**Hand-over after the visit: tethered sewer inspection crawler with a powered camera lift**

The customer is a specialist maker that sells survey equipment through dealers. Its users film sewer mains for water companies, and need one vehicle for most of their pipes. Dealers do the repairs, so wearing parts must be catalogue items that ordinary tools can reach. They expect 200 crawlers a year. It is a premium product: reliability comes before price, but nobody will pay for idle tooling.

What it must do:

- Work in mains of 300 to 2000 mm bore. The lens should sit near the pipe's centre from 300 to 700 mm. Changing over between bores is a roadside job.
- Raise the camera through its full height in under 20 s.
- Turn the view endlessly about the pipe's axis, and tilt it through at least 240°.
- Reach 35 m/min, and climb 30° without added load.
- Carry or tow 40 kg on the level, and turn on the spot, laden or not.
- Take a 1 kg sonar or lamp on the camera head.

What it must live with:

- Sewage, grit and flooding: IP68. As is usual in this trade, housings are filled to 1 bar over the outside and the pressure is watched.
- The users' reels: a 9 mm tether with 48 V, data and video, and 250 W of continuous power. A stuck crawler is hauled back with up to 1500 N. The tether must come off by hand.
- Lowering down manholes on a single hook, rated at 450 N.
- A van tray 800 mm long and 450 mm wide, bend protection included.
- Two people handling it: 26 kg at most, ready to run.

The maker has a general machine shop with sheet metal, welding, assembly and a pressure-test tank. Its usual suppliers cover castings, mouldings, extrusions, rubber, gears, springs, coatings, electronics and cable sets.

## Design

**What a 300 mm pipe leaves me**

The smallest pipe sets the layout. The lens has to lie about 150 mm above the invert with the lift folded, and everything else fits round that. The 700 mm pipe then asks for a lens at 350 mm. Small wheels alone would leave the raised lens at 311 mm there and reach little more than half the speed, and large ones don't fit the small pipe, so I use two sets.

Tracks would cope with silt, but a flat track touches a round pipe only on its edges, and it can't be changed for another size. I choose six small tapered wheels, 120 mm across, and four pneumatic 220 mm tyres that bolt onto the end hubs. In a 300 mm pipe the small wheels put the axles 86 mm above the invert, and the folded lens at 148 mm. On the large tyres in a 700 mm pipe, the lens covers 213 to 395 mm.

**Raising the head without moving it back**

The lift needs about 180 mm. A telescopic mast has only some 60 mm of folded height to spare, so it would need three or four stages, each with seals in grit. A pair of parallel arms is simpler, but a 316 mm arm swinging from 11° to 50° draws the head back by 107 mm. The nose would end at x = 227 mm, behind the front of the tyres at 254 mm, and a lens turned straight down would film the chassis.

A single scissor stage with fixed rear pins keeps the platform in place lengthwise. Its arms are 316 mm between pins, and give 316 × (sin 50° − sin 11°) = 182 mm. The 11° is as low as it goes: the roll drive's tube hangs under the platform, and its end cap then clears the deck pad by 1.4 mm.

A Tr12 × 3 screw in the platform pulls the upper sliders. Platform, head, half the scissor and a 1 kg tool come to about 5.7 kg, or 56 N. At 11° that takes 56 × cot 11° = 290 N at the slider, against 500 N from the 20 W gearmotor. Two 150 N gas struts carry about half of it at the bottom. At 8 mm/s the 107 mm stroke takes 13 s. The thread's lead angle is about 5°, so friction in the thread and the gearhead holds it, and I need no brake.

Hanging on the hook is the harder case, because the lifting eye sits on the platform and the chassis hangs from the folded scissor. With the full 450 N, the screw and the top shaft see about 450 × cot 11° = 2.3 kN. Each journal of the top shaft takes 1.16 kN at 10.8 mm from the rail's middle: 12.5 N m on an 11.9 mm diameter, or 75 MPa. Hence a 15.9 mm shaft with a radius at each journal's root, and a pair of angular contact bearings behind the screw. Their thrust ends on the motor plate, whose four M3 screws take 580 N each, or 115 MPa. The arms' centre pins take 1.16 kN at 3.4 mm from the shoulder, or 3.9 N m, which would put about 185 MPa on 6 mm shanks. 304 breaks at about 515 MPa, 2.8 times that, and lifting gear is asked for 4. So the shanks are 8 mm, for 78 MPa, and the journals 10 mm, in bushes of their own. On the carriage, 1.16 kN at 27.5 mm from the nut's screws makes 32 N m. A length of 20 mm would see about 80 MPa beside the nut's bore, and 6061 breaks at 310, 3.9 times that. At 22 mm it sees about 67 MPa, which leaves 4.6 times. The carriage hangs on the nut by two M4 screws, which take 1.16 kN each, or 132 MPa. That is only 3.9 times for 304, so they must become M5. The arms are 4.76 mm stainless, laser cut, with reamed holes and acetal bushes.

**Two motors, six wheels**

Six hub motors would mean six sets of leads and controllers. I use one 60 W planetary gearmotor a side, lying lengthwise. Side by side they take 73 mm of a 76 mm bay. A 15:30 bevel pair turns each rear axle, 72:1 in all.

The axles are 144 mm apart. One idler between neighbours would need 48-tooth gears of module 1.5, 75 mm over the tips, in a chassis 62 mm high. A taller chassis lifts the lens off the small pipe's centre. So each side has nine 24-tooth gears in a greased gallery. If only the far wheels grip, a tooth carries 14 N m / 18 mm = 780 N. On an 8 mm face that is about 190 MPa, which suits hardened C45. A toothed belt in the same 9 mm of depth wouldn't take that pull.

Climbing 30° at 23.3 kg takes 229 × 0.5 × 0.11 = 12.6 N m, against 16 N m rated from both sides. About 30 N is left for rolling resistance and tether drag before the motors go into their peak range. In a turn on the spot with 0.6 of grip, each tyre's 34 N is shared between scrubbing sideways and driving, about 24 N each way. That asks 2 × 24 × 0.11 = 5.3 N m a side unladen, within the rated 8. With 40 kg aboard it asks 14.3, and the peak is 14. Gearing down would fix that and lose the speed, so the motors must be stronger: 19 N m at peak, as dry concrete may grip by 0.8, and 9% faster to reach 35 m/min in a 700 mm pipe. Gear loads, room and power are to be worked out.

A laden wheel that slides sideways bends its 15 mm axle with 155 N × 81.5 mm plus 93 N × 110 mm = 23 N m, or 69 MPa. Each axle runs in a 6902 and a 6202, with two lip seals on a replaceable ground sleeve. Grit wears the sleeve, and a dealer can change it once the wheel and its hub are off.

Large wheels come off by four M5 screws each. Other screws, from behind, tie the rim's halves, so the tyre stays inflated.

**A head that turns for ever**

The roll spindle is hollow, with a 12-way slip ring on its axis. A 16 mm gearmotor drives it through a 17:48 spur pair at 1 N m. A 1 kg tool 50 mm off the axis needs 0.5.

For tilt, a motor in line with the drum would add 47 mm to a 90 mm head and stand in front of the lamps. I lay it across the fork's base and drive the drum by a 14:36 toothed belt. At 0.3 N m the belt pulls 26 N. A current limit stalls the motor before the belt jumps, and a pin in a groove ends the travel at 270°. A second, miniature slip ring lies in the other trunnion, so no lead twists.

Four 10 W LEDs surround the lens, but I run them at about 11 W together, as the sealed drum couldn't shed 40 W. Six more lamps sit in the block behind.

**Keeping water out at 200 a year**

Tooling for castings won't pay at this volume. Chassis, housing, lamp block and fork are milled from 6061 and anodised; shafts are turned from 304; arms, upper rails and belly cover are laser cut. Flat joints get 1.5 mm cord in milled grooves. At 1 bar the 3.4 mm belly cover, 81 mm wide between its seals and held by screws 93 mm apart, sees about 55 MPa if its edges are taken as free to tilt. Only the small tyre needs a mould, because it is bonded to its hub.

**Tether and leads**

The tether's yarns are wedged in a cone inside the plug. A 5 mm spring-loaded pin lies across plug and tail block like a key, and one pull on its knob frees the plug. At 1500 N it bears on about 30 mm² of the plug, or 50 MPa. A converter makes 24 V in the chassis. A coiled lead takes data and video up to the platform, and a second lead, clipped to the right inner arm, takes power.

**Building and mending it**

Axles, gears and the motor unit go into the chassis first, then side covers, seals and sleeves, then the electrics from below. The scissor is built on the bench and screwed to the deck. Head and platform are built separately and lowered between the arms; upper rails, hood and eye follow, then wheels and tether. It is filled through two valves and immersed. Bearings, seals, motors and belt are catalogue parts.

**Against the brief**

- 300 mm bore: met; the top stands 232 mm above the invert. Light and picture at 2000 mm: to be tested, with the LEDs held back as above.
- Lens near the centre, 300 to 700 mm: met, with the right wheels.
- Changeover: 16 screws for the large wheels; time to be tested.
- Lift under 20 s: met; the first 95 mm of the slider's stroke take 12 s, which leaves 8 s for the last 12 mm, run slowly into the stop.
- Endless roll and 240° of tilt: met; tilt is 270°.
- 35 m/min: not shown on large wheels on a flat floor, where 305°/s on a free radius of 110 mm gives 35.1 and half a millimetre of squash uses up the margin, so it waits for the faster motors; missed in a 700 mm pipe, where the tyres' shoulders carry and give about 32, and on small wheels, which give 15 to 19, depending on where they touch the pipe. Will that do for the customer on small wheels? Doubling it takes a second gear, as a faster gearbox alone would halve the large wheels' torque.
- 30° climb: met on torque; grip on wet pipe to be tested.
- 40 kg on the level: missed as it stands; torque and axle strength suffice, but a rack or hitch for it is still to be designed. Turning on the spot: met unladen, missed with 40 kg.
- 1 kg on the head: missed as it stands; lift and roll drive can move it, but the fork has no mount or plug for it. Both must be added, and the slip ring's free ways counted.
- IP68 at 1 bar: to be tested by immersion; pressure sensors on the drive board and the lift board watch the filling.
- 250 W: met in steady running with the present motors, about 210 W at 24 V with drives, lift and head together, or 220 W from the tether if the converter loses 5%. Both drives at their peak briefly take 288 W. That is over the reels' continuous 250 W: either they prove to allow it, or the drives' current must be limited together. For the stronger motors both sums are still to be done.
- 1500 N haul: to be tested by a proof pull.
- 450 N hook: missed as it stands, on the nut's M4 screws, which break at 3.9 times the load; centre pins and carriage break at 6.6 and 4.6 times. Bending of the motor plate and shear in the top shaft's end screws are still to be worked out; then to be tested by a proof pull.
- Tether off by hand: met, by the knob and the coiled lead's screwed plug.
- Wearing parts from a catalogue: missed in part. Bearings, seals, belt and large tyres are; axle sleeves, bushes, rollers and small tyres are our own. The first three must change to catalogue sizes, with the parts round them. Would the customer stock the moulded tyres? Reach with ordinary tools is to be tried on the first crawler.
- Tray: met, 722 × 384 mm.
- 26 kg: not shown for the finished crawler. My budget is 21 kg, but the pieces add up to about 23.3. That leaves 2.7 kg for what the new motors, tool mount and rack or hitch add; their masses must be summed, and the crawler weighed with them on it.
- Cost: not costed.

**What comes next**

None of this is in the model that follows. All five items hold up its release.

1. Change the nut's screws, work out the motor plate and the top shaft's end screws, then pull-test the hook; nobody hangs the crawler before.
2. Choose the drive motors.
3. Design the tool mount, and the rack or hitch.
4. Pick the catalogue wearing parts.
5. Put both questions to the customer, the one on speed before the motors are chosen.

design.py (build123d, millimetres) builds the pieces and their assembly, and ends with product, the parts list, where each made piece names the folder of its shop programs. Its other words: bodies: what moves as one, the first standing still; joins: how the copies of a body hold; joints: a tree, each at 0 in the pose drawn; stops: copies that meet at the end of a range; loops: pins that close a linkage; couples: gears, screws, belts and cables; rolls: how it runs on the floor; springs: their two ends; cables: drawn only; order: each copy with the way it comes from, and how far; show: about six seconds of the product at work; set: formed after fitting; along: threaded on before the wire is fixed; carries: the load of its use; yearly: how many are made in a year; spec: the ratings, loads, sizes and flows of such a product; drives: what moves each axis; tools: tool points with their payload. Part 1 of 4:

FILE: design.py
"""Tethered sewer inspection crawler: six driven stub axles, a powered scissor lift and a roll-and-tilt camera head."""
from functools import cache
from math import acos, asin, atan, atan2, cos, degrees, hypot, pi, radians, sin, sqrt, tan

from build123d import *


# ---------------------------------------------------------------- sizes
# Standards
PITCH = {2: 0.4, 2.5: 0.45, 3: 0.5, 4: 0.7, 5: 0.8, 6: 1, 8: 1.25, 12: 1.5}
CLEAR = {2: 2.4, 2.5: 2.9, 3: 3.4, 4: 4.5, 5: 5.5}
GROMMET_HOLE, GROMMET, LAMP_GROMMET = 4.8, (3.4, 4.95), (4.4, 6.15)  # slit, to go on behind the leads' plugs
CORD, GROOVE_W, GROOVE_DEPTH = 1.5, 2.1, 1.15  # static seals, squeezed 23 %
LEAD_IN, PRESS, N7, H7, M5, G6 = 0.5, 0.03, -0.02, 0.01, 0.011, -0.012  # pressed and sliding bearing seats: N7 and H7 in aluminium, m5 and g6 on a shaft
KEY_W, KEY_L, KEY_SEAT, KEY_TOP = 5, 12, 4.5, 9.8  # DIN 6885 A on a 15 mm shaft

# Chassis; heights from the axles
AXLE_Z, AXLE_PITCH = 110, 144
AXLES = (-AXLE_PITCH, 0, AXLE_PITCH)
CHASSIS_REAR, CHASSIS_FRONT, CHASSIS_Y, CHASSIS_Z = -190, 174, 55, 31
BAY_REAR, BAY_FRONT, BAY_Y, BAY_TOP, BAY_R = -176, 158, 38, 26, 8.5
LEDGE_REAR, LEDGE_FRONT, LEDGE_Y, LEDGE_Z = 34, 117, 27, 18
GALLERY_Y, GALLERY_R = 46, 20.5
COVER_T, BOSS_D, BOSS_END = 4, 44, 83.5
DECK_PAD_REAR, DECK_PAD_Y, DECK_PAD_H = 52, 25, 4
BELLY_Y, BELLY_T = 53, 3.42
SCREW_PITCH = 48
COVER_SCREWS = [(SCREW_PITCH * (k - 3.5), z) for z in (27, -27) for k in range(8)]
GRIP_SCREWS = COVER_SCREWS[5:8]
BELLY_SCREWS = [(SCREW_PITCH * k, y) for y in (46.5, -46.5) for k in range(-3, 4)] + [(-184.5, 0), (167.5, 0)]
RAIL_SCREWS, RAIL_SCREW_Y = (-156, -96, -32, 5, 64, 128, 156), 51.6
DECK_FITTING_X, CHASSIS_VALVE = 18, (37, 12)
DRIVE_BOARD_X, DRIVE_BOARD, DRIVE_BOARD_HOLES = 76, (82, 70), (72, 62)
CONVERTER_X, CONVERTER, CONVERTER_HOLES = 138, (37, 58, 13), (26, 47)  # quarter brick
BRAKE_X, BRAKE, BRAKE_TAP, BRAKE_LEGS = 84, (21, 16, 5), 5.8, (-25, 5.1, 2.8)  # TO-247 resistor, under the deck pad
ELBOW_L, ELBOW_Z, ELBOW_TURN = 22, 10, 30
BOARD_T = 1.6

# Wheel drive
GEAR_M, GEAR_TEETH, GEAR_W, GEAR_Y, BACKLASH = 1.5, 24, 8, 46.5, 0.12
GEAR_PITCH = GEAR_M * GEAR_TEETH
IDLERS = [GEAR_PITCH * k for k in (-3, -2, -1, 1, 2, 3)]
IDLER_PIN_D, IDLER_PIN_L, IDLER_PIN_Y, IDLER_BORE, IDLER_HUB = 8, 18, 39.5, 12, 0.4
PIN_SEAT, PIN_SEAT_D, PIN_SLOT, LOCATING_PIN = 3, IDLER_PIN_D + 0.05, 1, -GEAR_PITCH
AXLE_D, AXLE_INNER, DRIVE_AXLE_INNER, COLLAR_Y, HEX_Y, AXLE_END, HEX_AF = 15, 38.5, 21, 58.5, 94, 103.5, 12
AXLE_BORE_Y, INNER_BEARING_Y, OUTER_BEARING_Y, AXLE_SEAL_Y, SEAL_RAMP = 34.5, 39, 61, 73, 2
TRACK_Y, TRACK_D, TRACK_RAMP, TRACK_RING_Y, AXLE_SEAL_D, SHOULDER_D, SHOULDER_T = OUTER_BEARING_Y + 11, 20, 1.2, 81, 30, 28, 3
GEAR_KEY_Y, BEVEL_KEY_Y, BEVEL_CLIP_Y = 52.25, 31.5, 23
BEVEL_M, BEVEL_TEETH, BEVEL_FACE = 1.5, (15, 30), 8
MOTOR_Y, MOTOR_X, MOTOR_D, MOTOR_L, MOTOR_PCD = 18.5, -98, 36, 128, 28
BULKHEAD_T, BULKHEAD_Z, BULKHEAD_SCREW_Z, DRIVE_PLATE_T, DRIVE_PLATE_SCREWS = 17, 21, 13, 5, (68, 35)
BULKHEAD_X, PINION_BEARINGS = MOTOR_X - DRIVE_PLATE_T - BULKHEAD_T, (0, 7)

# Wheels; along the axle from the centre plane
HUB_Y, HUB_WEB, HUB_FACE, HUB_D, HUB_PCD = 66, 87, 104, 78, 34
HUB_HEX_Y, AXLE_WASHER_T, SPRING_WASHER_H = HEX_Y + 0.5, 2, 2.4
SMALL_R, SMALL_TIP_R, SMALL_W, SMALL_RIBS = 60, 46, 35, 24
TYRE_R, TYRE_W, TYRE_Y, KNOBS = AXLE_Z, 88, 148, 58
BEAD_R, FLANGE_R, BEAD_W, FLANGE_T, RIM_WALL, RIM_SPLIT = 51, 57, 64, 4, 3, 156  # 4 inch rim
SPOKES, SPOKE_W, RIM_HUB_R, RIM_HUB_T = 10, 4.5, 22, 6
RIM_FACE, RIM_WEB, RIM_PILOT, RIM_TIE_Y, VALVE_Y, VALVE_SLOT = 154, 149, 22, 111, 161, 8.5

# Tail
TETHER_Z, TAIL_L, TAIL_Y, TAIL_Z = -11, 50, 26, 20
TAIL_SCREWS = (38, 26)
NOSE_D, NOSE_L, MOUTH_D, MOUTH_L, LOCK_X, LOCK_Y, LOCK_STROKE = 22, 33, 24, 22, 18, 11.3, 13
LOCK_H, LOCK_THREAD, LOCK_ROOF, LOCK_BORE, LOCK_HOLE, LOCK_NOTCH = 13, 6, 11.5, 5.2, 5.1, 5.3  # heights from the tail block's top
LOCK_PIN_D, LOCK_TIP, LOCK_SEAT, LOCK_GUIDE_D, LOCK_STEM_D, KNOB_THREAD, LOCK_SPRING_D, LOCK_WIRE = 5, -24.5, -11, 3.6, 3, 5, 4.8, 0.45
SOCKET_D, SOCKET_FLANGE_D, SOCKET_FLANGE_T, SOCKET_FLAT, SOCKET_SEAL_Z, TAIL_SEAL_D = 16, 20, 3, 8.5, 8, 25.5
PLUG_BORE, PEG_D, PEG_Z, TETHER_D, TETHER_SEAL = 14, 2.4, 1.4, 9, (12.2, 2.7)
ANCHOR_Z, ANCHOR_L, CONE_L, CONE_D, CORES_D = 44, 16, 12, 12.4, 6
PLUG_D, PLUG_L, SLEEVE_D, SLEEVE_L, PLUG_FLAT, PLUG_GLAND = 34, 52, 20, 30, 14, 32
GUARD_L, GUARD_PITCH, GUARD_WIRE, GUARD_BORE = 66, 6, 2.5, 17

# Scissor
PIVOT_X, PIVOT_Z, RISE, ARM_L = -181, AXLE_Z + 42, 220, 316
FOLDED, RAISED = 11, 50
ARM_T, ARM_W, ARM_END_R, ARM_BOSS_R = 4.76, 22, 9.5, 15
OUTER_ARM_Y, INNER_ARM_Y, RAIL_Y, RAIL_T = 39.1, 33.3, 45, 3.04
RAIL_H, RAIL_FOOT, RAIL_WALL = 25.4, 12.7, 3  # 1 x 1/2 inch angle
SLOT_W, LOWER_SLOT_END, UPPER_SLOT_END = 12.2, 158, 144
SHAFT_D, PIN_D, BUSH_D, ROLLER_D, ROLLER_W = 12.7, 8, 10, 12, 3.1
CENTRE_SHANK_D, CENTRE_PIN_D, CENTRE_BUSH_D = 8, 10, 12  # bent by the scissor's thrust when the chassis hangs
TOP_SHAFT_D, TOP_PIN_D, TOP_BUSH_D, TOP_ROOT_R = 15.875, 12, 14, 0.4  # the chassis hangs on it with 2.3 kN when folded
LEAD_D, CLIP_D, CLIP_W, CLIP_T, CLIP_REACH = 6, 9.4, 9, 1.2, 11  # DIN 3016
LEAD_CLIPS = ((22, 75), (-42, -15))  # along the inner arm from its middle, and turned from it
STRUT_Y, STRUT_EYE_W, STRUT_PIN = 21, 6, 30
STAKE_D, PIN_SET_Y, ROLLER_FLANGE_D, ROLLER_FLANGE_T, ROLLER_WASHER_T = 10, 31.5, 18, 1.5, 1.6
ANGLE = degrees(asin(RISE / ARM_L))
SLIDER_X, FOLDED_X, RAISED_X = (PIVOT_X + ARM_L * cos(radians(a)) for a in (ANGLE, FOLDED, RAISED))
CROSS_X, CROSS_Z, TOP_Z = (PIVOT_X + SLIDER_X) / 2, PIVOT_Z + RISE / 2, PIVOT_Z + RISE
STRUT_X, STRUT_Z = CROSS_X - STRUT_PIN * cos(radians(ANGLE)), CROSS_Z + STRUT_PIN * sin(radians(ANGLE))
STRUT_ANGLE = degrees(atan2(STRUT_Z - PIVOT_Z, STRUT_X - PIVOT_X))

# Platform; heights from the upper pins
HOUSING_REAR, HOUSING_FRONT, HOUSING_LOW, HOUSING_TOP = -50, 176, 12.5, 29
NECK_FRONT, NECK_LOW, CAN_FLANGE_R, CAN_PCD = -8, 6, 26, 45
ROOM_REAR, ROOM_FRONT, ROOM_Y, ROOM_FLOOR, ROOM_LEDGE, ROOM_R = -22, 160, 35, 15, 19, 5
LID_REAR, LID_T, LID_Y, LID_CHAMFER = -32, 6, 48, 4
LID_SEAM_X, LID_SEAM_W, LID_SEAM_DEPTH = 168.5, 1.6, 0.5
LID_SCREWS = [(x, s * y) for x, y in ((-28, 33), (32, 41.5), (109, 41.5), (166.5, 25)) for s in (1, -1)]
SIDE_SCREWS, HOOD_SCREW = ((-27, 22), (165, 22)), (-38, 24)
HOOD_REAR, HOOD_T, HOOD_R, HOOD_Y, HOOD_NOTCH = -186, 1.52, 3, 48.1, (-51, 19)
HOOD_EDGE = ((-180, 11), (-125, 11), (-77, 20), (-32.5, 20))
HOOD_REST = (-166, 31)
LUG_T, LUG_Y, LUG_LOW, LUG_SCREWS = 8, 14, -10, ((30, -2), (-30, -2))
GLAND_Y, GLAND_Z, MOTOR_WIRE_Z = 33, 16, 14.5
EYE_X, EYE_BASE, EYE_BAR, EYE_Z, EYE_WIRE, EYE_SCREWS = -41.5, (18, 24, 15), -4, 9, 6, ((4, 6.5), (4, -6.5))
JOINT_SCREW_Y, JOINT_Z, JOINT_SEAL_D, JOINT_WIRE_Z = 33, 20.5, 10.5, 20
LIFT_BOARD_X, LIFT_BOARD, LIFT_BOARD_HOLES = 72, (156, 66), (144, 58)
LIFT_LEAD, SCREW_D, SCREW_REAR, SCREW_SHOULDER, SCREW_END, TANG_L, TANG_W = 3, 12, -40.3, -6, 160, 4.3, 4  # Tr12x3
LIFT_BEARINGS, LIFT_BEARING_W, LIFT_SEAL_X, WIPER_D, WIPER_T = (-30.5, -23.5), 7, -14.5, 16, 2.5
COUPLING_X, COUPLING_D, COUPLING_L, COUPLING_SET, TANG_ROOM = -49.5, 14, 12.8, 4.5, 0.7
CAN_D, CAN_L, CAN_WALL, PLATE_T, LIFT_MOTOR_PCD, CAN_SEAL_D = 36, 94, 1.5, 4, 17, 37.5
CARRIAGE_L, CARRIAGE_Y, CARRIAGE_H, NUT_D, NUT_FLANGE, NUT_SCREW_Y, MAGNET_Y = 22, 39, 24, 18, 4, 14, 25.5
REED_PAST = 5  # a reed opens right over the magnet's pole, so each lies this far beyond its end of the stroke

# Camera head; y and z from the roll axis
ROLL_Z, TILT_X = TOP_Z - 40, 291
BLOCK_T, LAMP_PLATE_T, LAMP_FLOOR = 20, 6, 14.5
BLOCK_SIDE = ((42, -52), (62, -34), (62, 36), (50, 59), (32, 72))
BLOCK_BEVELS, BEVEL_SLOPE = (((55, -50), (55, 42.5)), ((55, 42.5), BLOCK_SIDE[-1])), 30  # their feet on the rear face
JOINT_SCREWS = [(y, TOP_Z - ROLL_Z + JOINT_Z) for y in (JOINT_SCREW_Y, -JOINT_SCREW_Y)]
SCALLOPS = (-24, -8, 8, 24)
LAMPS = [(s * y, z) for y, z in ((19, 49), (44, 31), (43, -28)) for s in (1, -1)]
PLATE_SCREWS = [(0, 68.6), (0, -48.6)] + [(s * y, z) for y, z in ((58.4, 32), (58.4, -16), (41, -48)) for s in (1, -1)]
LAMP_BOARD_HOLES, LAMP_WIRE, INDEX_Z = ((-30, 0), (30, 0), (0, -30), (12, 34)), (-21, 14), 31
TUBE_W, TUBE_H, TUBE_WALL, TUBE_R, TUBE_REAR, TUBE_SEAT = 63.5, 50.8, 3.175, 6.35, 54, 1.5  # 2.5 x 2 inch tube
TIE_RODS, CAP_T, CAMERA_BOARD_X, CAMERA_BOARD = ((22, 16), (-22, -16)), 5, 84, (54, 42)
ROLL_M, ROLL_TEETH, ROLL_GEAR_X, ROLL_GEAR_W, SPINDLE_SEAT = 0.6, (17, 48), 165, 5, 17
PINION_X, PINION_L, BRACKET_X, BRACKET_T, BRACKET_SCREW_Z = 163.5, 7, 171, 4.5, 10.3
ROLL_MOTOR_Y, ROLL_BACKLASH = ROLL_M * sum(ROLL_TEETH) / 2, 0.06
BRIDGE_X, BRIDGE_T, BRIDGE_SCREW_Z, SMALL_MOTOR_PCD, RING_SCREW_Z = 158, 3, 19, 11, 9.5
ROLL_BEARINGS, SPINDLE_REAR, SPINDLE_BORE, SPINDLE_PCD, ROLL_SET_X = (177.5, 188), 162, 12, 34, 173.5
ROTOR_D, SPINDLE_D, SPINDLE_SEAL_D, MAGNET_D, MAGNET_T = 8, 20 + G6, 17.5, 8, 3
FORK_REAR, FORK_NOSE, FORK_Y, FORK_Z, FORK_SEAT = 204, 334, 25, 41, 3
FINS, FIN_ROOT, FIN_GAP = ((7, 41), (13, 39), (19, 36), (25, 32)), 29, 3.3
CHEEK_T, CHEEK_Z, CHEEK_NOSE, CHEEK_COVER_T, CHEEK_CHAMFER = 10, 27, 12, 10, 8
CHEEK_SCREWS, CHEEK_SCREW_Z, CHEEK_FIX_X, CHEEK_DOWEL_X = (211, 281, 312), 22.8, 246, 228
TILT_MOTOR_X, PULLEY_TEETH, BELT_Y, BELT_W = 228.4, (14, 36), 35.6, 6  # GT2 belt of 176 mm
TILT_PLATE, TILT_PLATE_T, TILT_PLATE_Y, TILT_CLAMP_Z, BELT_SET, BELT_SLIDE = (16, 29), 1.9, 32, 11.5, 3, 1
TILT_BEARING_Y, TILT_RANGE, STOP_R, STOP_PIN, STOP_GROOVE, STOP_DEPTH, HOME_R = 29, 270, 17, 3, 4, 3.5, 26
FORK_BOARD_X, FORK_BOARD, FORK_BOARD_HOLES, FORK_BOARD_GAP = 261, (40, 29), ((-7, 11), (9, -11)), 0.3
DRUM_R, DRUM_Y, DRUM_CHAMFER, DRUM_FLAT, DRUM_GROOVES = 40, 24.5, 3, 20, (-14, -7, 7, 14)
TRUNNION_END, SHORT_TRUNNION, TRUNNION_BORES, CAMERA_ROOM = 42, 34.5, (6, 8), (32, 35, 49.2)
TILT_RING_Y, TILT_RING_D, TILT_RING_L, TILT_ROTOR_D, TILT_GRIP_Y, TILT_GRIP_L = 20, 6.5, 17, 3, 24, 10
HOLDER_H, HOLDER_RELIEF, HOLDER_BORE, HOLDER_SCREWS = 4.5, 2.3, 5, ((11.5, 8), (11.5, -8))
BEZEL_T, BEZEL_SCREWS, WINDOW = 15, (59, 36), 26
LED_H, LED_GAP, BEZEL_RECESS = 2.7, 0.6, 2.5  # XP-L over its dome
ROD_SEAT = LED_H + LED_GAP
LED_BOARD, LED_GRID, LED_BOARD_SCREW, CAMERA_SIZE, CAMERA_SCREW = (46, 36), (35, 27), 20.3, (30, 31), 13.8

# Plugs, each in its board's own x and y
DRIVE_PLUGS = {"supply": (35, 0), "bus": (34, -15), "platform": (-33.5, 0), "motor": (-29, 17), "encoder": (13, 14), "brake": (-11, 4)}
LIFT_PLUGS = {"supply": (-64, -18), "bus": (-64, 18), "motor": (-64, -3.5), "encoder": (-64, 3.5), "head": (64, -3.5), "video": (64, 3.5)}
CAMERA_PLUGS = {"platform": (-18, 16), "lamps": (-20.5, 7), "roll": (19.5, 3), "ring": (0, 0)}
FORK_PLUGS = {"power": (-16.3, 8.3), "signals": (-16.3, -7), "motor": (-4, 1.3), "camera": (17, -6), "LEDs": (16.3, 6)}
LED_WIRES, INDEX_WIRE = ((7.5, -15.8), (-7.5, -15.8)), (-17, 23)

UP, DOWN, FORE, AFT, LEFT, RIGHT = (0, 0, 1), (0, 0, -1), (1, 0, 0), (-1, 0, 0), (0, 1, 0), (0, -1, 0)
SIDES = (1, -1)  # left, right
ON_BASE = (Align.CENTER, Align.CENTER, Align.MIN)


# ---------------------------------------------------------------- patterns and features
def grid(w, h, x=0, y=0):
    """The corners of a rectangle, anticlockwise."""
    return [(x - w / 2, y - h / 2), (x + w / 2, y - h / 2), (x + w / 2, y + h / 2), (x - w / 2, y + h / 2)]


def span(x0, x1, half):
    return grid(x1 - x0, 2 * half, (x0 + x1) / 2)


def circle_of(pcd, count, start=45):
    return [(pcd / 2 * cos(radians(start + 360 * k / count)), pcd / 2 * sin(radians(start + 360 * k / count))) for k in range(count)]


def both_sides(side):
    return [*side, *((-y, z) for y, z in side[::-1])]


def grown(points, by):
    """An anticlockwise polygon with every side moved outward."""
    out = []
    for a, b, c in zip(points[-1:] + points[:-1], points, points[1:] + points[:1]):
        m, n = (Vector(q[1] - p[1], p[0] - q[0]).normalized() for p, q in ((a, b), (b, c)))
        shift = (m + n) * (by / (1 + m.dot(n)))
        out.append((b[0] + shift.X, b[1] + shift.Y))
    return out


def rounded(points, radius, grow=0):
    """Sketch of a polygon with round corners."""
    with BuildSketch() as sketch:
        Polygon(*grown(list(points), grow), align=None)
        fillet(sketch.vertices(), radius + grow)
    return sketch.sketch


def pad(plane, sketch, height):
    extrude(plane * sketch, amount=height, dir=plane.z_dir)


def pocket(plane, sketch, depth):
    extrude(plane * sketch, amount=depth, dir=-plane.z_dir, mode=Mode.SUBTRACT)


def seal_groove(plane, points, radius):
    with BuildSketch() as groove:
        add(rounded(points, radius, GROOVE_W / 2))
        add(rounded(points, radius, -GROOVE_W / 2), mode=Mode.SUBTRACT)
    pocket(plane, groove.sketch, GROOVE_DEPTH)


def ring_groove(plane, d):
    with BuildSketch() as groove:
        Circle((d + GROOVE_W) / 2)
        Circle((d - GROOVE_W) / 2, mode=Mode.SUBTRACT)
    pocket(plane, groove.sketch, GROOVE_DEPTH)


def turn(profile, mode=Mode.ADD):
    """Revolves (radius, z) points about Z."""
    with BuildSketch(Plane.XZ) as section:
        Polygon(*profile, align=None)
    revolve(section.sketch, Axis.Z, mode=mode)


def tube(bore, outside, z0, z1, edge=0.3):
    """Profile of a bush whose outer edges are chamfered."""
    return [(bore / 2, z0), (outside / 2 - edge, z0), (outside / 2, z0 + edge), (outside / 2, z1 - edge), (outside / 2 - edge, z1), (bore / 2, z1)]


def drill(points, out, d, depth):
    """Holes into a face whose outward normal is out."""
    with Locations(*[Plane(p, z_dir=out).reverse() for p in points]):
        Cylinder(d / 2, depth, align=ON_BASE, mode=Mode.SUBTRACT)


def sink(points, out, top, d):
    """A 90 degree countersink from diameter top down to d."""
    with Locations(*[Plane(p, z_dir=out).reverse() for p in points]):
        Cone(top / 2, d / 2, (top - d) / 2, align=ON_BASE, mode=Mode.SUBTRACT)


def tap(points, out, m, depth, pitch=None):
    """Blind threads, with the tap drill's run-out under them."""
    pitch = pitch or PITCH[m]
    drill(points, out, m, depth)
    drill(points, out, round(m - pitch + 0.01, 1), depth + 2 * pitch)


def countersunk(points, out, m, depth):
    drill(points, out, CLEAR[m], depth)
    sink(points, out, 2.24 * m, CLEAR[m])  # ISO 10642


def seat(points, out, d, depth):
    """A bore with its lead-in."""
    drill(points, out, d, depth)
    sink(points, out, d + 2 * LEAD_IN, d)


def level(points, z):
    return [(x, y, z) for x, y in points]


def flank(module, teeth, backlash, radius):
    """Half the angle that an involute tooth covers at that radius."""
    base = module * teeth / 2 * cos(radians(20))
    involute = lambda a: tan(a) - a
    return (pi / 2 - backlash / module) / teeth + involute(radians(20)) - involute(acos(min(1, base / radius)))


def gear_sketch(module, teeth, backlash):
    pitch = module * teeth / 2
    root, base, tip = pitch - 1.25 * module, pitch * cos(radians(20)), pitch + module
    foot, edges = max(root, base), []
    point = lambda r, hand, n: (r * cos(a := 2 * pi * n / teeth + hand * flank(module, teeth, backlash, r)), r * sin(a))
    for k in range(teeth):
        for hand in (-1, 1):
            edges.append(Edge.make_three_point_arc(*(point(r, hand, k) for r in (foot, (foot + tip) / 2, tip))))
            if foot > root:
                edges.append(Edge.make_line(point(root, hand, k), point(foot, hand, k)))
        edges.append(Edge.make_three_point_arc(point(tip, -1, k), point(tip, 0, k), point(tip, 1, k)))
        edges.append(Edge.make_three_point_arc(point(root, 1, k), point(root, 0, k + 0.5), point(root, -1, k + 1)))
    return Face(Wire(edges))


def keyseat(y):
    """Seat for a parallel key in an axle that lies along Z."""
    with BuildSketch(Plane((KEY_SEAT, 0, y), x_dir=UP, z_dir=FORE)) as slot:
        SlotOverall(KEY_L, KEY_W)
    extrude(slot.sketch, amount=KEY_W, mode=Mode.SUBTRACT)


def hexagon(af, z0, z1, mode=Mode.ADD):
    with BuildSketch(Plane.XY.offset(z0)) as section:
        RegularPolygon(af / 2, 6, major_radius=False)
    extrude(section.sketch, amount=z1 - z0, mode=mode)


def keyway(z0, z1):
    with Locations((KEY_TOP / 2, 0, z0)):
        Box(KEY_TOP, KEY_W, z1 - z0, align=ON_BASE, mode=Mode.SUBTRACT)


def flat_on(x, z0, z1):
    """Cuts away all beyond x, between two heights."""
    with Locations((x + 50, 0, z0)):
        Box(100, 100, z1 - z0, align=ON_BASE, mode=Mode.SUBTRACT)


def flank_plane(s, y):
    return Plane((0, s * y, 0), x_dir=FORE, z_dir=(0, s, 0))


# Seal paths: corner points and corner radius
GALLERY_SEAL = (span(-AXLE_PITCH - GALLERY_R - 2.1, AXLE_PITCH + GALLERY_R + 2.1, GALLERY_R + 2.1), GALLERY_R)
BELLY_SEAL = (span(BAY_REAR - 2.5, BAY_FRONT + 2.5, BAY_Y + 2.5), BAY_R + 2.5)
LID_SEAL = (span(ROOM_REAR - 2.2, ROOM_FRONT + 2.2, ROOM_Y + 2.2), ROOM_R + 2.2)
LAMP_ROOM = both_sides(((38.5, -42.8), (52.8, -30), (52.8, 35), (11, 63.2)))
LAMP_SEAL = (grown(LAMP_ROOM, 2.2), 8.7)
TUBE_SEAL = (grid(TUBE_W - TUBE_WALL, TUBE_H - TUBE_WALL), TUBE_R - TUBE_WALL / 2)
FORK_ROOM = span(217 - TILT_X, 243 - TILT_X, 13)
FORK_SEAL = (grown(FORK_ROOM, 2.3), 8.8)
BELT_ROOM = span(216 - TILT_X, 18, 15)
CHEEK_SEAL = (grown(BELT_ROOM, 2.3), 12.3)
BEZEL_SEAL = (grid(51.5, 41.5), 5.5)


# ---------------------------------------------------------------- chassis
def make_chassis():
    """One block: motor bay from below, a gear gallery in each flank."""
    with BuildPart() as part:
        with BuildSketch(Plane.XY.offset(-CHASSIS_Z)):
            add(rounded(span(CHASSIS_REAR, CHASSIS_FRONT, CHASSIS_Y), 1.5))
        extrude(amount=2 * CHASSIS_Z)
        with BuildSketch(Plane.YZ.offset(DECK_PAD_REAR)):
            with Locations((0, CHASSIS_Z + DECK_PAD_H / 2)):
                Trapezoid(2 * DECK_PAD_Y, DECK_PAD_H, 45)
        extrude(amount=CHASSIS_FRONT - DECK_PAD_REAR)
        # motor bay, with ledges for the board and the converter
        pocket(Plane.XY.offset(LEDGE_Z), rounded(span(BAY_REAR, BAY_FRONT, BAY_Y), BAY_R), LEDGE_Z + CHASSIS_Z)
        pocket(Plane.XY.offset(BAY_TOP), rounded(span(BAY_REAR, LEDGE_REAR, BAY_Y), BAY_R), BAY_TOP - LEDGE_Z)
        pocket(Plane.XY.offset(BAY_TOP), rounded(span(0, LEDGE_FRONT, LEDGE_Y), BAY_R), BAY_TOP - LEDGE_Z)
        seal_groove(Plane.XY.offset(GROOVE_DEPTH - CHASSIS_Z), *BELLY_SEAL)
        tap(level(BELLY_SCREWS, -CHASSIS_Z), DOWN, 4, 7.8)
        tap(level(grid(*DRIVE_BOARD_HOLES, DRIVE_BOARD_X) + grid(*CONVERTER_HOLES, CONVERTER_X), LEDGE_Z), DOWN, 3, 8)
        tap([(BRAKE_X, 0, BAY_TOP)], DOWN, 3, BRAKE_TAP)
        for s in SIDES:
            out = (0, s, 0)
            with BuildSketch(flank_plane(s, GALLERY_Y)):
                SlotCenterToCenter(2 * AXLE_PITCH, 2 * GALLERY_R)
            extrude(amount=CHASSIS_Y - GALLERY_Y, mode=Mode.SUBTRACT)
            seal_groove(flank_plane(s, CHASSIS_Y), *GALLERY_SEAL)
            bores = [(x, s * GALLERY_Y, 0) for x in AXLES]
            seat(bores, out, 28 + H7, GALLERY_Y - INNER_BEARING_Y)  # 6902, which slides in with its axle
            drill(bores, out, 24, GALLERY_Y - AXLE_BORE_Y)  # right through the bay's corner
            pins = [(x, s * GALLERY_Y, 0) for x in IDLERS]
            seat(pins, out, IDLER_PIN_D - PRESS, GALLERY_Y - IDLER_PIN_Y - 0.6)
            drill(pins, out, IDLER_PIN_D - 0.2, GALLERY_Y - IDLER_PIN_Y)  # the pins stop on this floor
            drill(pins, out, CLEAR[4], GALLERY_Y - BAY_Y)  # for a punch
            countersunk([(BULKHEAD_X + BULKHEAD_T / 2, s * GALLERY_Y, k * BULKHEAD_SCREW_Z) for k in SIDES], out, 4, GALLERY_Y - BAY_Y)
            tap([(x, s * CHASSIS_Y, z) for x, z in COVER_SCREWS], out, 3, 7)
            tap([(x, s * RAIL_SCREW_Y, CHASSIS_Z) for x in RAIL_SCREWS], UP, 3, 6)
        drill([(DECK_FITTING_X, 0, CHASSIS_Z)], UP, 12, CHASSIS_Z - BAY_TOP)  # M12x1.5
        # tail face: wire way, tail block and fill valve
        drill([(CHASSIS_REAR, 0, TETHER_Z)], AFT, 14, BAY_REAR - CHASSIS_REAR)
        tap([(CHASSIS_REAR, y, z) for y, z in grid(*TAIL_SCREWS, 0, TETHER_Z)], AFT, 5, 9.5)
        tap([(CHASSIS_REAR, *CHASSIS_VALVE)], AFT, 8, 8, 1)  # M8x1
        drill([(CHASSIS_REAR, *CHASSIS_VALVE)], AFT, 3, 22)
    return part.part


def make_side_cover():
    """Closes a gear gallery; its bosses carry the outer bearings and the lip seals. It bears the idler pins' ends: one in a round seat that locates it, the others in slots along the row."""
    top = BOSS_END - CHASSIS_Y
    with BuildPart() as part:
        pad(Plane.XY, rounded(span(-CHASSIS_FRONT, CHASSIS_FRONT, CHASSIS_Z), 3), COVER_T)
        with Locations(*[(x, 0) for x in AXLES]):
            Cylinder(BOSS_D / 2, top, align=ON_BASE)
        seat([(x, 0, 0) for x in AXLES], DOWN, 35 + N7, TRACK_Y - CHASSIS_Y)  # 6202
        seat([(x, 0, top) for x in AXLES], UP, AXLE_SEAL_D, BOSS_END - AXLE_SEAL_Y)  # two seals 20x30x5
        drill([(x, 0, top) for x in AXLES], UP, 27, top)
        seat([(LOCATING_PIN, 0, 0)], DOWN, PIN_SEAT_D, PIN_SEAT)
        for width, depth, taper in ((PIN_SEAT_D, PIN_SEAT, 0), (PIN_SEAT_D + 2 * LEAD_IN, LEAD_IN, 45)):  # the slots and their lead-ins
            with BuildSketch():
                with Locations(*[(x, 0) for x in IDLERS if x != LOCATING_PIN]):
                    SlotCenterToCenter(PIN_SLOT, width)
            extrude(amount=depth, taper=taper, mode=Mode.SUBTRACT)
        drill(level(COVER_SCREWS, COVER_T), UP, CLEAR[3], COVER_T)
    return part.part


def make_belly_cover():
    with BuildPart() as part:
        pad(Plane.XY, rounded(span(CHASSIS_REAR, CHASSIS_FRONT, BELLY_Y), 3), BELLY_T)
        countersunk(level(BELLY_SCREWS, 0), DOWN, 4, BELLY_T)
    return part.part


BULKHEAD = (grid(2 * BAY_Y - 0.1, 2 * BULKHEAD_Z), 2)


def make_bulkhead():
    """Carries each bevel pinion in two bearings, whose shoulder takes its thrust; the harness passes under it."""
    bores = [(s * MOTOR_Y, 0, 0) for s in SIDES]
    with BuildPart() as part:
        pad(Plane.XY, rounded(*BULKHEAD), BULKHEAD_T)
        seat(bores, DOWN, 28 + N7, PINION_BEARINGS[1] + 7)  # 6902
        drill(bores, DOWN, 24, BULKHEAD_T)
        tap(level(grid(*DRIVE_PLATE_SCREWS), BULKHEAD_T), UP, 3, 8.5)
        for s in SIDES:
            tap([(s * (BAY_Y - 0.05), k * BULKHEAD_SCREW_Z, BULKHEAD_T / 2) for k in SIDES], (s, 0, 0), 4, 5.5)
    return part.part


def make_drive_plate():
    """Holds both gearmotors by their pilots. Their shafts centre it in the pinions' D bores, and carry only torque."""
    with BuildPart() as part:
        pad(Plane.XY, rounded(*BULKHEAD), DRIVE_PLATE_T)
        for s in SIDES:
            seat([(s * MOTOR_Y, 0, DRIVE_PLATE_T)], UP, 22.05, 2)
            drill([(s * MOTOR_Y, 0, DRIVE_PLATE_T)], UP, 17, DRIVE_PLATE_T)
            countersunk([(s * MOTOR_Y + x, y, 0) for x, y in circle_of(MOTOR_PCD, 4)], DOWN, 3, DRIVE_PLATE_T)
        drill(level(grid(*DRIVE_PLATE_SCREWS), DRIVE_PLATE_T), UP, CLEAR[3], DRIVE_PLATE_T)
    return part.part


def axle(inner, clip=False):
    """Stub axle along Z, from the centre plane: seat of the inner bearing and the gear, collar, seat of the outer bearing and the sleeve, and the wheel's hexagon."""
    r, tight, easy = AXLE_D / 2, (AXLE_D + M5) / 2, (AXLE_D + G6) / 2
    groove = [(r, BEVEL_CLIP_Y - 0.1), (7.15, BEVEL_CLIP_Y - 0.1), (7.15, BEVEL_CLIP_Y + 1), (r, BEVEL_CLIP_Y + 1)]  # DIN 471
    bevel_seat = [(r, inner + LEAD_IN), *groove, (r, INNER_BEARING_Y - LEAD_IN)] if clip else []
    with BuildPart() as part:
        turn([(0, inner), (r - LEAD_IN, inner), *bevel_seat, (tight, INNER_BEARING_Y), (tight, COLLAR_Y), (9, COLLAR_Y), (9, OUTER_BEARING_Y), (easy, OUTER_BEARING_Y),
              (easy, HEX_Y - SEAL_RAMP), (r - LEAD_IN, HEX_Y), (0, HEX_Y)])
        hexagon(HEX_AF, HEX_Y, AXLE_END)
        turn([(5.5, AXLE_END), (r, AXLE_END), (r, AXLE_END - 2)], Mode.SUBTRACT)  # leads the sleeve and the hub on
        tap([(0, 0, AXLE_END)], UP, 8, 16)
        keyseat(GEAR_KEY_Y)
        if clip:
            keyseat(BEVEL_KEY_Y)
    return part.part


def make_axle():
    return axle(AXLE_INNER)


def make_drive_axle():
    return axle(DRIVE_AXLE_INNER, clip=True)


def make_axle_sleeve():
    """The wheel's screw clamps hub, sleeve and outer bearing against the axle's collar. The flange is the hub's shoulder, the lip seals run on the outside, and an O-ring seals the bore."""
    bore, track, flange, back = (AXLE_D + 0.03) / 2, TRACK_D / 2, SHOULDER_D / 2, HUB_WEB - SHOULDER_T
    with BuildPart() as part:
        turn([(bore, TRACK_Y + 0.3), (bore + 0.3, TRACK_Y), (track - 0.4, TRACK_Y), (track, TRACK_Y + TRACK_RAMP), (track, back), (flange, back), (flange, HUB_WEB - 0.3),
              (flange - 0.3, HUB_WEB), (bore, HUB_WEB)])
        with Locations((0, 0, TRACK_RING_Y)):
            Cylinder(AXLE_D / 2 + GROOVE_DEPTH, GROOVE_W, mode=Mode.SUBTRACT)
    return part.part


def make_axle_gear():
    low, high = GALLERY_Y - GEAR_Y, COLLAR_Y - GEAR_Y - 0.1
    with BuildPart() as part:
        pad(Plane.XY, gear_sketch(GEAR_M, GEAR_TEETH, BACKLASH), GEAR_W)
        turn([(0, low), (9.4, low), (9.4, 0), (12, 0), (12, high), (0, high)])
        drill([(0, 0, high)], UP, AXLE_D + 0.03, high - low)
        sink([(0, 0, high)], UP, AXLE_D + 1.03, AXLE_D + 0.03)
        keyway(low, high)
    return part.part


def make_idler():
    """Runs on a needle bearing; its hubs keep the teeth off the gallery's walls."""
    with BuildPart() as part:
        pad(Plane.XY, gear_sketch(GEAR_M, GEAR_TEETH, BACKLASH), GEAR_W)
        with Locations((0, 0, GEAR_W / 2)):
            Cylinder(8.5, GEAR_W + 2 * IDLER_HUB)
        seat([(0, 0, GEAR_W + IDLER_HUB)], UP, IDLER_BORE + N7, GEAR_W + 2 * IDLER_HUB)  # HK0808
    return part.part


def make_grip():
    """The lowering yoke hooks under its bow."""
    (x0, z0), _, (x1, _) = GRIP_SCREWS
    bow = [(x0 - 14, z0 - 4.5), (x1 + 5, z0 - 4.5), (x1 + 5, z0 + 36), (x1 - 27, z0 + 46)]
    with BuildPart() as part:
        with BuildSketch() as plate:
            Polygon(*bow, (x0 - 14, z0 + 5), align=None)
            fillet(plate.vertices().sort_by(Axis.Y)[-2:], 22)
            fillet([v for v in plate.vertices() if v.Y < z0 + 6], 3)
            add(rounded([(x0 - 4, z0 + 4), (x1 - 2, z0 + 4), (x1 - 2, z0 + 30), (x1 - 27, z0 + 38)], 4), mode=Mode.SUBTRACT)
        extrude(amount=RAIL_T)
        drill(level(GRIP_SCREWS, RAIL_T), UP, CLEAR[3], RAIL_T)
    return part.part


def socket_flange(play=0):
    """Its flat, toward X, clocks the socket."""
    with BuildSketch() as sketch:
        Circle(SOCKET_FLANGE_D / 2 + play)
        Polygon(*span(SOCKET_FLAT + play, SOCKET_FLANGE_D, SOCKET_FLANGE_D), align=None, mode=Mode.SUBTRACT)
        fillet(sketch.vertices().group_by(Axis.X)[-1], 3.5 + play)
    return sketch.sketch


def make_tail_block():
    """Socket for the tether plug, along Z from the chassis. The mouth is wider than the plug's O-ring as far as the locking pin's hole reaches."""
    throat = TAIL_L - MOUTH_L
    with BuildPart() as part:
        with BuildSketch() as section:
            Rectangle(2 * TAIL_Y, 2 * TAIL_Z)
            chamfer(section.vertices(), 3)
        extrude(amount=TAIL_L)
        # the plug's bore, with a 30 degree lead-in for its O-ring
        seat([(0, 0, TAIL_L)], UP, MOUTH_D, MOUTH_L)
        turn([(0, throat), (MOUTH_D / 2, throat), (NOSE_D / 2, throat - (MOUTH_D - NOSE_D) / 2 / tan(radians(30))), (0, throat - 2)], Mode.SUBTRACT)
        drill([(0, 0, TAIL_L)], UP, NOSE_D, NOSE_L + 1)
        # the socket goes in from the joint face, and the chassis shuts its flange in
        pocket(Plane((0, 0, SOCKET_FLANGE_T), x_dir=LEFT, z_dir=UP), socket_flange(0.04), SOCKET_FLANGE_T)
        seat([(0, 0, SOCKET_FLANGE_T)], DOWN, SOCKET_D + 0.05, TAIL_L - NOSE_L)
        ring_groove(Plane.XY.reverse(), TAIL_SEAL_D)
        drill(level(grid(*TAIL_SCREWS), TAIL_L), UP, CLEAR[5], TAIL_L)
        drill(level(grid(*TAIL_SCREWS), TAIL_L), UP, 9.5, 8)
        lock = [(-LOCK_Y, TAIL_Z, TAIL_L - LOCK_X)]
        tap(lock, LEFT, 8, 7.5, 1)  # M8x1
        drill(lock, LEFT, LOCK_HOLE, 2 * TAIL_Z)  # right through, so that it drains
    return part.part


def make_tether_plug():
    """The nose points to -Z, and the coiled lead leaves by the flat. The tether's anchor pulls on a shoulder in the bore, and shuts in the O-ring that seals on its jacket."""
    nose, neck, body, sleeve, guard = NOSE_D / 2 - 0.04, MOUTH_D / 2 - 0.04, PLUG_D / 2, SLEEVE_D / 2, GUARD_BORE / 2
    end, shoulder = PLUG_L + SLEEVE_L, ANCHOR_Z + ANCHOR_L
    with BuildPart() as part:
        turn([(0, -NOSE_L), (nose - 1, -NOSE_L), (nose, 1 - NOSE_L), (nose, -29), (9.4, -29), (9.4, -26.3), (nose, -26.3), (nose, -MOUTH_L - 0.5), (neck, 0.5 - MOUTH_L), (neck, 0),
              (body - 1, 0), (body, 1), (body, PLUG_L - 3), (body - 3, PLUG_L), (sleeve, PLUG_L), (sleeve, end), (guard, end), (guard, end + 13), (guard - 1, end + 14), (0, end + 14)])
        flat_on(PLUG_FLAT, PLUG_GLAND - 11, PLUG_GLAND + 11)
        drill([(PLUG_FLAT, 0, PLUG_GLAND)], FORE, 12, PLUG_FLAT)  # M12x1.5
        # bores, the locking pin's notch, and the slot that clocks the insert
        for d, to in ((PLUG_BORE, shoulder), (TETHER_SEAL[0], shoulder + TETHER_SEAL[1]), (TETHER_D + 0.2, end + 14)):
            drill([(0, 0, -NOSE_L)], DOWN, d, NOSE_L + to)
        drill([(body, LOCK_Y, -LOCK_X)], FORE, LOCK_NOTCH, PLUG_D)
        with BuildSketch(Plane((0, 0, -NOSE_L), x_dir=UP, z_dir=FORE)):
            SlotCenterToCenter(2 * PEG_Z, PEG_D + 0.1)
        extrude(amount=neck, mode=Mode.SUBTRACT)
    return part.part


def make_lock_body():
    """Screws into the tail block by M8x1, and houses the locking pin's spring."""
    with BuildPart() as part:
        turn([(0, -LOCK_THREAD), (3.4, -LOCK_THREAD), (4, 0.6 - LOCK_THREAD), (4, -1.5), (3.35, -1.5), (3.35, 0), (4.5, 0), (4.5, LOCK_H - 0.5), (4, LOCK_H), (0, LOCK_H)])
        hexagon(10, 0, 4)
        drill([(0, 0, -LOCK_THREAD)], DOWN, LOCK_BORE, LOCK_THREAD + LOCK_ROOF)
        drill([(0, 0, LOCK_H)], UP, LOCK_STEM_D + 0.1, LOCK_H)
    return part.part


def make_lock_pin():
    """Lies across the plug's notch like a key. The spring's guide meets the body's roof when the tip is clear of the plug, before the spring goes solid."""
    r, guide, stem, stop, end = LOCK_PIN_D / 2, LOCK_GUIDE_D / 2, LOCK_STEM_D / 2, LOCK_ROOF - LOCK_STROKE, LOCK_H + KNOB_THREAD
    with BuildPart() as part:
        turn([(0, LOCK_TIP), (r - 0.8, LOCK_TIP), (r, LOCK_TIP + 0.8), (r, LOCK_SEAT), (guide, LOCK_SEAT), (guide, stop), (stem, stop), (stem, end - 0.3), (stem - 0.3, end), (0, end)])
    return part.part


def make_lock_spring():
    with BuildPart() as part:
        add(ring(LOCK_SPRING_D - 2 * LOCK_WIRE, LOCK_SPRING_D, LOCK_ROOF - LOCK_SEAT))
    return part.part


def make_anchor_sleeve():
    """The tether's aramid yarns are spread between this cone and the wedge, and potted; a pull draws the wedge tighter."""
    with BuildPart() as part:
        turn(tube(TETHER_D + 0.2, PLUG_BORE - 0.06, 0, ANCHOR_L))
        turn([(0, 0), (CONE_D / 2, 0), (TETHER_D / 2 + 0.1, CONE_L), (0, CONE_L)], Mode.SUBTRACT)
    return part.part


def make_anchor_wedge():
    with BuildPart() as part:
        turn([(CORES_D / 2 + 0.5, 0), (CONE_D / 2, 0), (TETHER_D / 2 + 0.1, CONE_L), (CORES_D / 2 + 0.5, CONE_L)])
    return part.part


# ---------------------------------------------------------------- wheels
def make_wheel_hub():
    r = HUB_D / 2
    with BuildPart() as part:
        turn([(r - 4, HUB_Y), (r, HUB_Y), (r, HUB_FACE - 1), (r - 1, HUB_FACE), (0, HUB_FACE), (0, HUB_WEB), (r - 4, HUB_WEB)])
        seat([(0, 0, HUB_WEB)], DOWN, AXLE_D + 0.05, HUB_HEX_Y - HUB_WEB)  # the round centres it, the web takes the bending, the hexagon the torque
        hexagon(HEX_AF + 0.1, HUB_HEX_Y, HUB_FACE, Mode.SUBTRACT)
        drill(level(circle_of(HUB_PCD, 4), HUB_FACE), UP, 5, HUB_FACE - HUB_WEB)
    return part.part


def small_tyre_section(inner, less):
    with BuildSketch(Plane.XZ) as section:
        with BuildLine():
            crown = ThreePointArc((SMALL_R - less, 0), (SMALL_R - less - 4, SMALL_W * 0.55), (SMALL_TIP_R - less, SMALL_W))
            Polyline(crown @ 1, (inner, SMALL_W), (inner, 0), crown @ 0)
        make_face()
    return section.sketch


def make_small_tyre():
    """Tapered to the pipe's wall, with cross ribs."""
    with BuildPart() as part:
        revolve(small_tyre_section(HUB_D / 2, 0), Axis.Z)
        groove = Solid.extrude(small_tyre_section(SMALL_R + 5, 3.5).face().moved(Pos(0, -2.5, 0)), (0, 5, 0))
        with PolarLocations(0, SMALL_RIBS):
            add(groove, mode=Mode.SUBTRACT)
    return part.part


def make_extender():
    """Sets a large wheel off its hub. Four screws tie the rim's halves to it from behind, out of reach while the wheel is on, so that it comes off with its tyre inflated."""
    r, pilot = RIM_HUB_R, RIM_PILOT / 2
    with BuildPart() as part:
        turn([(12.25, HUB_FACE), (r - 0.5, HUB_FACE), (r, HUB_FACE + 0.5), (r, RIM_WEB), (pilot, RIM_WEB), (pilot, RIM_WEB + 3.5), (pilot - 0.5, RIM_WEB + 4), (8, RIM_WEB + 4),
              (8, RIM_WEB - 5), (12.25, RIM_WEB - 5)])
        drill(level(circle_of(HUB_PCD, 4), RIM_WEB), UP, CLEAR[5], RIM_WEB - HUB_FACE)
        drill(level(circle_of(HUB_PCD, 4, 0), HUB_FACE), DOWN, CLEAR[4], RIM_WEB - HUB_FACE)
        drill(level(circle_of(HUB_PCD, 4, 0), HUB_FACE), DOWN, 7.5, RIM_TIE_Y - HUB_FACE)
    return part.part


def make_inner_rim():
    """Inner half of the split rim."""
    flange, wall, lip, bore = TYRE_Y - BEAD_W / 2, BEAD_R - RIM_WALL, RIM_SPLIT - 0.2, RIM_PILOT / 2 + 0.03
    with BuildPart() as part:
        turn([(wall, flange - FLANGE_T), (FLANGE_R - 1, flange - FLANGE_T), (FLANGE_R, flange - FLANGE_T + 1), (FLANGE_R, flange - 1), (FLANGE_R - 1, flange), (BEAD_R, flange),
              (BEAD_R, lip), (wall + 1.5, lip), (wall + 1.5, RIM_FACE), (bore, RIM_FACE), (bore, RIM_WEB), (wall, RIM_WEB)])
        drill(level(circle_of(HUB_PCD, 4), RIM_FACE), UP, CLEAR[5], RIM_FACE - RIM_WEB)
        drill(level(circle_of(HUB_PCD, 4, 0), RIM_FACE), UP, CLEAR[4], RIM_FACE - RIM_WEB)
    return part.part


def make_outer_rim():
    """Outer half: a bright ring and ten spokes that dish in to the hub."""
    flange, wall, hub = TYRE_Y + BEAD_W / 2, BEAD_R - RIM_WALL, RIM_SPLIT + RIM_HUB_T
    face, back = flange + FLANGE_T, RIM_FACE
    with BuildPart() as part:
        turn([(8, back), (wall + 1, back), (wall + 1.45, back + 0.45), (wall + 1.45, RIM_SPLIT), (BEAD_R, RIM_SPLIT), (BEAD_R, flange), (FLANGE_R - 1, flange), (FLANGE_R, flange + 1),
              (FLANGE_R, face - 1), (FLANGE_R - 1, face), (BEAD_R, face), (wall, face - 3), (RIM_HUB_R, hub), (8, hub)])
        with BuildSketch(Plane.XY.offset(back)) as windows:
            Circle(wall - 0.5)
            Circle(RIM_HUB_R + 2, mode=Mode.SUBTRACT)
            with PolarLocations(BEAD_R / 2, SPOKES):
                Rectangle(BEAD_R, SPOKE_W, mode=Mode.SUBTRACT)
            fillet(windows.vertices(), 4.2)
        extrude(amount=face - back, mode=Mode.SUBTRACT)
        drill(level(circle_of(HUB_PCD, 4), hub), UP, CLEAR[5], hub - back)
        drill(level(circle_of(HUB_PCD, 4, 0), hub), UP, 4, hub - back)  # M4
        with Locations((0, BEAD_R - 1, back)):
            Box(VALVE_SLOT, 8, VALVE_Y + VALVE_SLOT / 2 - back, align=ON_BASE, mode=Mode.SUBTRACT)  # for the tube's valve
    return part.part

def make_tyre():
    """Pneumatic 9 x 3.50-4 with its tube and bent valve: five staggered rows of knobs."""
    bead, half, crown, lean, knob = BEAD_W / 2, TYRE_W / 2, 56, 16, (3, 6.5, 12.5)
    centre, seat = TYRE_R - knob[0] - crown, BEAD_R - 1.1
    tread = lambda less: [(centre + (crown - less) * cos(radians(lean * k / 2)) / cos(radians(lean / 2)), (crown - less) * sin(radians(lean * k / 2)) / cos(radians(lean / 2))) for k in range(-5, 6, 2)]
    with BuildPart() as part:
        with BuildSketch(Plane.XZ):
            for less, mode in ((0, Mode.ADD), (4, Mode.SUBTRACT)):
                with BuildLine():
                    Polyline(*tread(less))
                    Polyline(*((r, s * (bead - less)) for r, s in ((FLANGE_R + 1, 1), (seat + 0.8 * less, 1), (seat + 0.8 * less, -1), (FLANGE_R + 1, -1))))
                    for s, end in zip(SIDES, (-1, 0)):
                        ThreePointArc((FLANGE_R + 1, s * (bead - less)), (79, s * (half - less)), tread(less)[end])
                make_face(mode=mode)
        revolve(axis=Axis.Z)
        with BuildLine() as stem:
            FilletPolyline((0, seat + 1, VALVE_Y - TYRE_Y), (0, 38, VALVE_Y - TYRE_Y), (0, 38, bead - 2), radius=5)
        with BuildSketch(Plane(stem.line @ 0, z_dir=RIGHT)):
            Circle(3.8)
        sweep(path=stem.line)
        block = Solid.make_box(knob[0] + 1, *knob[1:], Plane((crown - 1.05, -knob[1] / 2, -knob[2] / 2)))
        add([block.moved(Rot(0, 0, 360 * (k + row % 2 / 2) / KNOBS) * Pos(centre, 0, 0) * Rot(0, lean * row, 0)) for row in range(-2, 3) for k in range(KNOBS)], clean=False)
    return part.part


# ---------------------------------------------------------------- scissor
def make_left_rail():
    """Stock angle on the deck: pivot hole at the rear, roller slot at the front."""
    z, web, toe = PIVOT_Z - AXLE_Z - CHASSIS_Z, RAIL_Y + RAIL_WALL, RAIL_Y + RAIL_FOOT
    with BuildPart() as part:
        with BuildSketch(Plane.YZ.offset(CHASSIS_REAR)):
            Polygon((RAIL_Y, 0), (toe, 0), (toe, RAIL_WALL), (web, RAIL_WALL), (web, RAIL_H), (RAIL_Y, RAIL_H), align=None)
        extrude(amount=CHASSIS_FRONT - CHASSIS_REAR)
        with BuildSketch(Plane.XZ.offset(-RAIL_Y)):
            with Locations(((RAISED_X + LOWER_SLOT_END) / 2 - 1, z)):
                SlotCenterToCenter(LOWER_SLOT_END - RAISED_X + 2, SLOT_W)
        extrude(amount=-RAIL_WALL, mode=Mode.SUBTRACT)
        drill([(PIVOT_X, web, z)], LEFT, 5.1, RAIL_WALL)
        countersunk([(x, RAIL_SCREW_Y, RAIL_WALL) for x in RAIL_SCREWS], UP, 3, RAIL_WALL)
    return part.part


def make_right_rail():
    with BuildPart() as part:
        add(make_left_rail())
        mirror(about=Plane.XZ, mode=Mode.REPLACE)
    return part.part


def arm_sketch(rear_r=ARM_END_R):
    end, half = ARM_L / 2, ARM_W / 2
    with BuildSketch() as sketch:
        with BuildLine():
            for s, r in zip(SIDES, (ARM_END_R, rear_r)):
                Polyline((-end, s * rear_r), (30 - end, s * half), (end - 30, s * half), (end, s * ARM_END_R))
                ThreePointArc((s * end, r), (s * (end + r), 0), (s * end, -r))
        make_face()
        Circle(ARM_BOSS_R)
        fillet([v for v in sketch.vertices() if 1 < abs(v.X) < ARM_BOSS_R and abs(v.Y) > 1], 15)
    return sketch.sketch


def make_outer_arm():
    with BuildPart() as part:
        pad(Plane.XY, arm_sketch(), ARM_T)
        drill([(k * ARM_L / 2, 0, ARM_T) for k in SIDES], UP, BUSH_D, ARM_T)
        drill([(0, 0, ARM_T)], UP, CENTRE_BUSH_D, ARM_T)
    return part.part


def make_inner_arm():
    with BuildPart() as part:
        pad(Plane.XY, arm_sketch(ARM_W / 2), ARM_T)
        with BuildSketch():
            for middle, length in ((-95, 55), (82, 90)):
                with Locations((middle, 0)):
                    SlotOverall(length, 7)
        extrude(amount=ARM_T, mode=Mode.SUBTRACT)
        drill([(-ARM_L / 2, 0, ARM_T)], UP, TOP_BUSH_D, ARM_T)
        drill([(x, 0, ARM_T) for x, _ in LEAD_CLIPS], UP, 4, ARM_T)  # M4, for the lead's clips
        drill([(0, 0, ARM_T)], UP, CENTRE_SHANK_D, ARM_T)
        drill([(-STRUT_PIN, 0, ARM_T), (ARM_L / 2, 0, ARM_T)], UP, PIN_D, ARM_T)
        sink([(-STRUT_PIN, 0, ARM_T)], UP, STAKE_D, PIN_D)  # for the studs' riveted ends
        sink([(ARM_L / 2, 0, 0)], DOWN, STAKE_D, PIN_D)
    return part.part


JOURNAL = PIN_D / 2 - 0.05  # the acetal bushes close by 0.06 in the arms


def cross_shaft(d, journal, shoulder, root=0):
    half = [(journal - 0.4, RAIL_Y), (journal, RAIL_Y - 0.4), (journal, shoulder), (d / 2 - 0.3, shoulder), (d / 2, shoulder - 0.3)]
    with BuildPart() as part:
        turn([(0, RAIL_Y), *half, *((r, -z) for r, z in half[::-1]), (0, -RAIL_Y)])
        if root:
            fillet([e for e in part.edges().filter_by(GeomType.CIRCLE) if abs(e.radius - journal) < 0.01 and abs(e.arc_center.Z) < shoulder + 0.01], root)
        for s in SIDES:
            tap([(0, 0, s * RAIL_Y)], (0, 0, s), 5, 10.5)
    return part.part


def make_base_shaft():
    return cross_shaft(SHAFT_D, JOURNAL, STRUT_Y - 0.1)


def make_top_shaft(root=TOP_ROOT_R):
    """Its journals reach out from the inner arms to the rails, and are bent by the scissor's whole thrust."""
    return cross_shaft(TOP_SHAFT_D, TOP_PIN_D / 2 - 0.05, INNER_ARM_Y - 0.1, root)


def flanged_bush(bore, outside, flange, mouth=0):
    """Pressed into an arm; the flange stands on z = 0 and spaces the arm off its neighbour."""
    r, end = outside / 2 + 0.03, 0.1 - ARM_T
    with BuildPart() as part:
        turn([(bore / 2, end), (r - 0.3, end), (r, end + 0.3), (r, 0), (outside / 2 + 2, 0), (outside / 2 + 2, flange), (bore / 2, flange)])
        if mouth:
            sink([(0, 0, end)], DOWN, bore + 2 * mouth, bore)
    return part.part


def make_arm_bush():
    return flanged_bush(PIN_D, BUSH_D, 1)


def make_centre_bush():
    return flanged_bush(CENTRE_PIN_D, CENTRE_BUSH_D, 1)


def make_long_bush():
    return flanged_bush(TOP_PIN_D, TOP_BUSH_D, RAIL_Y - INNER_ARM_Y - ARM_T - 0.14, 0.3)


def make_strut_sleeve():
    with BuildPart() as part:
        turn(tube(PIN_D, 12, STRUT_Y + STRUT_EYE_W + 0.1, OUTER_ARM_Y - 0.1))
    return part.part


def make_roller():
    with BuildPart() as part:
        turn(tube(PIN_D, ROLLER_D, 0, ROLLER_W))
    return part.part


def make_flanged_roller():
    """The lower rollers: the flange inside the rail and a washer outside it guide the arm's foot."""
    r, flange, back = ROLLER_D / 2, ROLLER_FLANGE_D / 2, -0.1 - ROLLER_FLANGE_T
    with BuildPart() as part:
        turn([(PIN_D / 2, back), (flange, back), (flange, -0.4), (flange - 0.3, -0.1), (r, -0.1), (r, ROLLER_W - 0.3), (r - 0.3, ROLLER_W), (PIN_D / 2, ROLLER_W)])
    return part.part


def make_centre_pin():
    """Shoulder pin, held to the inner arm by a lock nut."""
    end, shoulder, head = INNER_ARM_Y - 11, INNER_ARM_Y + ARM_T, OUTER_ARM_Y + ARM_T + 0.14
    shank, journal = CENTRE_SHANK_D / 2, CENTRE_PIN_D / 2 - 0.05
    with BuildPart() as part:
        turn([(0, end), (shank - 0.8, end), (shank, end + 0.8), (shank, shoulder), (journal, shoulder), (journal, head),
              (8, head), (8, head + 1.5), (7.5, head + 2), (0, head + 2)])
        with Locations((0, 0, head + 1)):
            Box(1.6, 16, 1, align=ON_BASE, mode=Mode.SUBTRACT)
    return part.part


def stud(spacer, journal, riveted):
    """Pressed into an inner arm up to z = 0, and riveted into its countersink; a DIN 6799 clip keeps what runs on it."""
    r, clip, flare = PIN_D / 2 + PRESS / 2, spacer + journal, (STAKE_D - PIN_D) / 2
    blank = -ARM_T - 0.3
    end = [(0, -ARM_T), (STAKE_D / 2, -ARM_T), (r, flare - ARM_T - PRESS / 2)] if riveted else [(0, blank), (r - 0.4, blank), (r, blank + 0.4)]
    with BuildPart() as part:
        turn([*end, (r, 0), (5.5, 0), (5.5, spacer), (JOURNAL, spacer), (JOURNAL, clip), (3, clip), (3, clip + 0.8),
              (JOURNAL, clip + 0.8), (JOURNAL, clip + 1.7), (JOURNAL - 0.3, clip + 2), (0, clip + 2)])
    return part.part


def make_roller_stud(riveted=True):
    return stud(RAIL_Y - 0.2 - ROLLER_FLANGE_T - INNER_ARM_Y - ARM_T, ROLLER_FLANGE_T + ROLLER_W + ROLLER_WASHER_T + 0.3, riveted)


def make_strut_stud(riveted=True):
    return stud(INNER_ARM_Y - STRUT_Y - STRUT_EYE_W - 0.1, STRUT_EYE_W + 0.2, riveted)


def make_carriage():
    """Cross bar between the outer arms; it carries the lift screw's nut."""
    with BuildPart() as part:
        Box(CARRIAGE_L, 2 * CARRIAGE_Y, CARRIAGE_H)
        seat([(CARRIAGE_L / 2, 0, 0)], FORE, NUT_D + 0.05, CARRIAGE_L)
        for s in SIDES:
            tap([(CARRIAGE_L / 2, s * NUT_SCREW_Y, 0)], FORE, 4, 9.5)
            seat([(0, s * CARRIAGE_Y, 0)], (0, s, 0), PIN_D, 16)
            drill([(-CARRIAGE_L / 2, s * PIN_SET_Y, 0)], AFT, 4, CARRIAGE_L / 2 - 2)
        drill([(0, MAGNET_Y, CARRIAGE_H / 2)], UP, 6.1, 3)
    return part.part
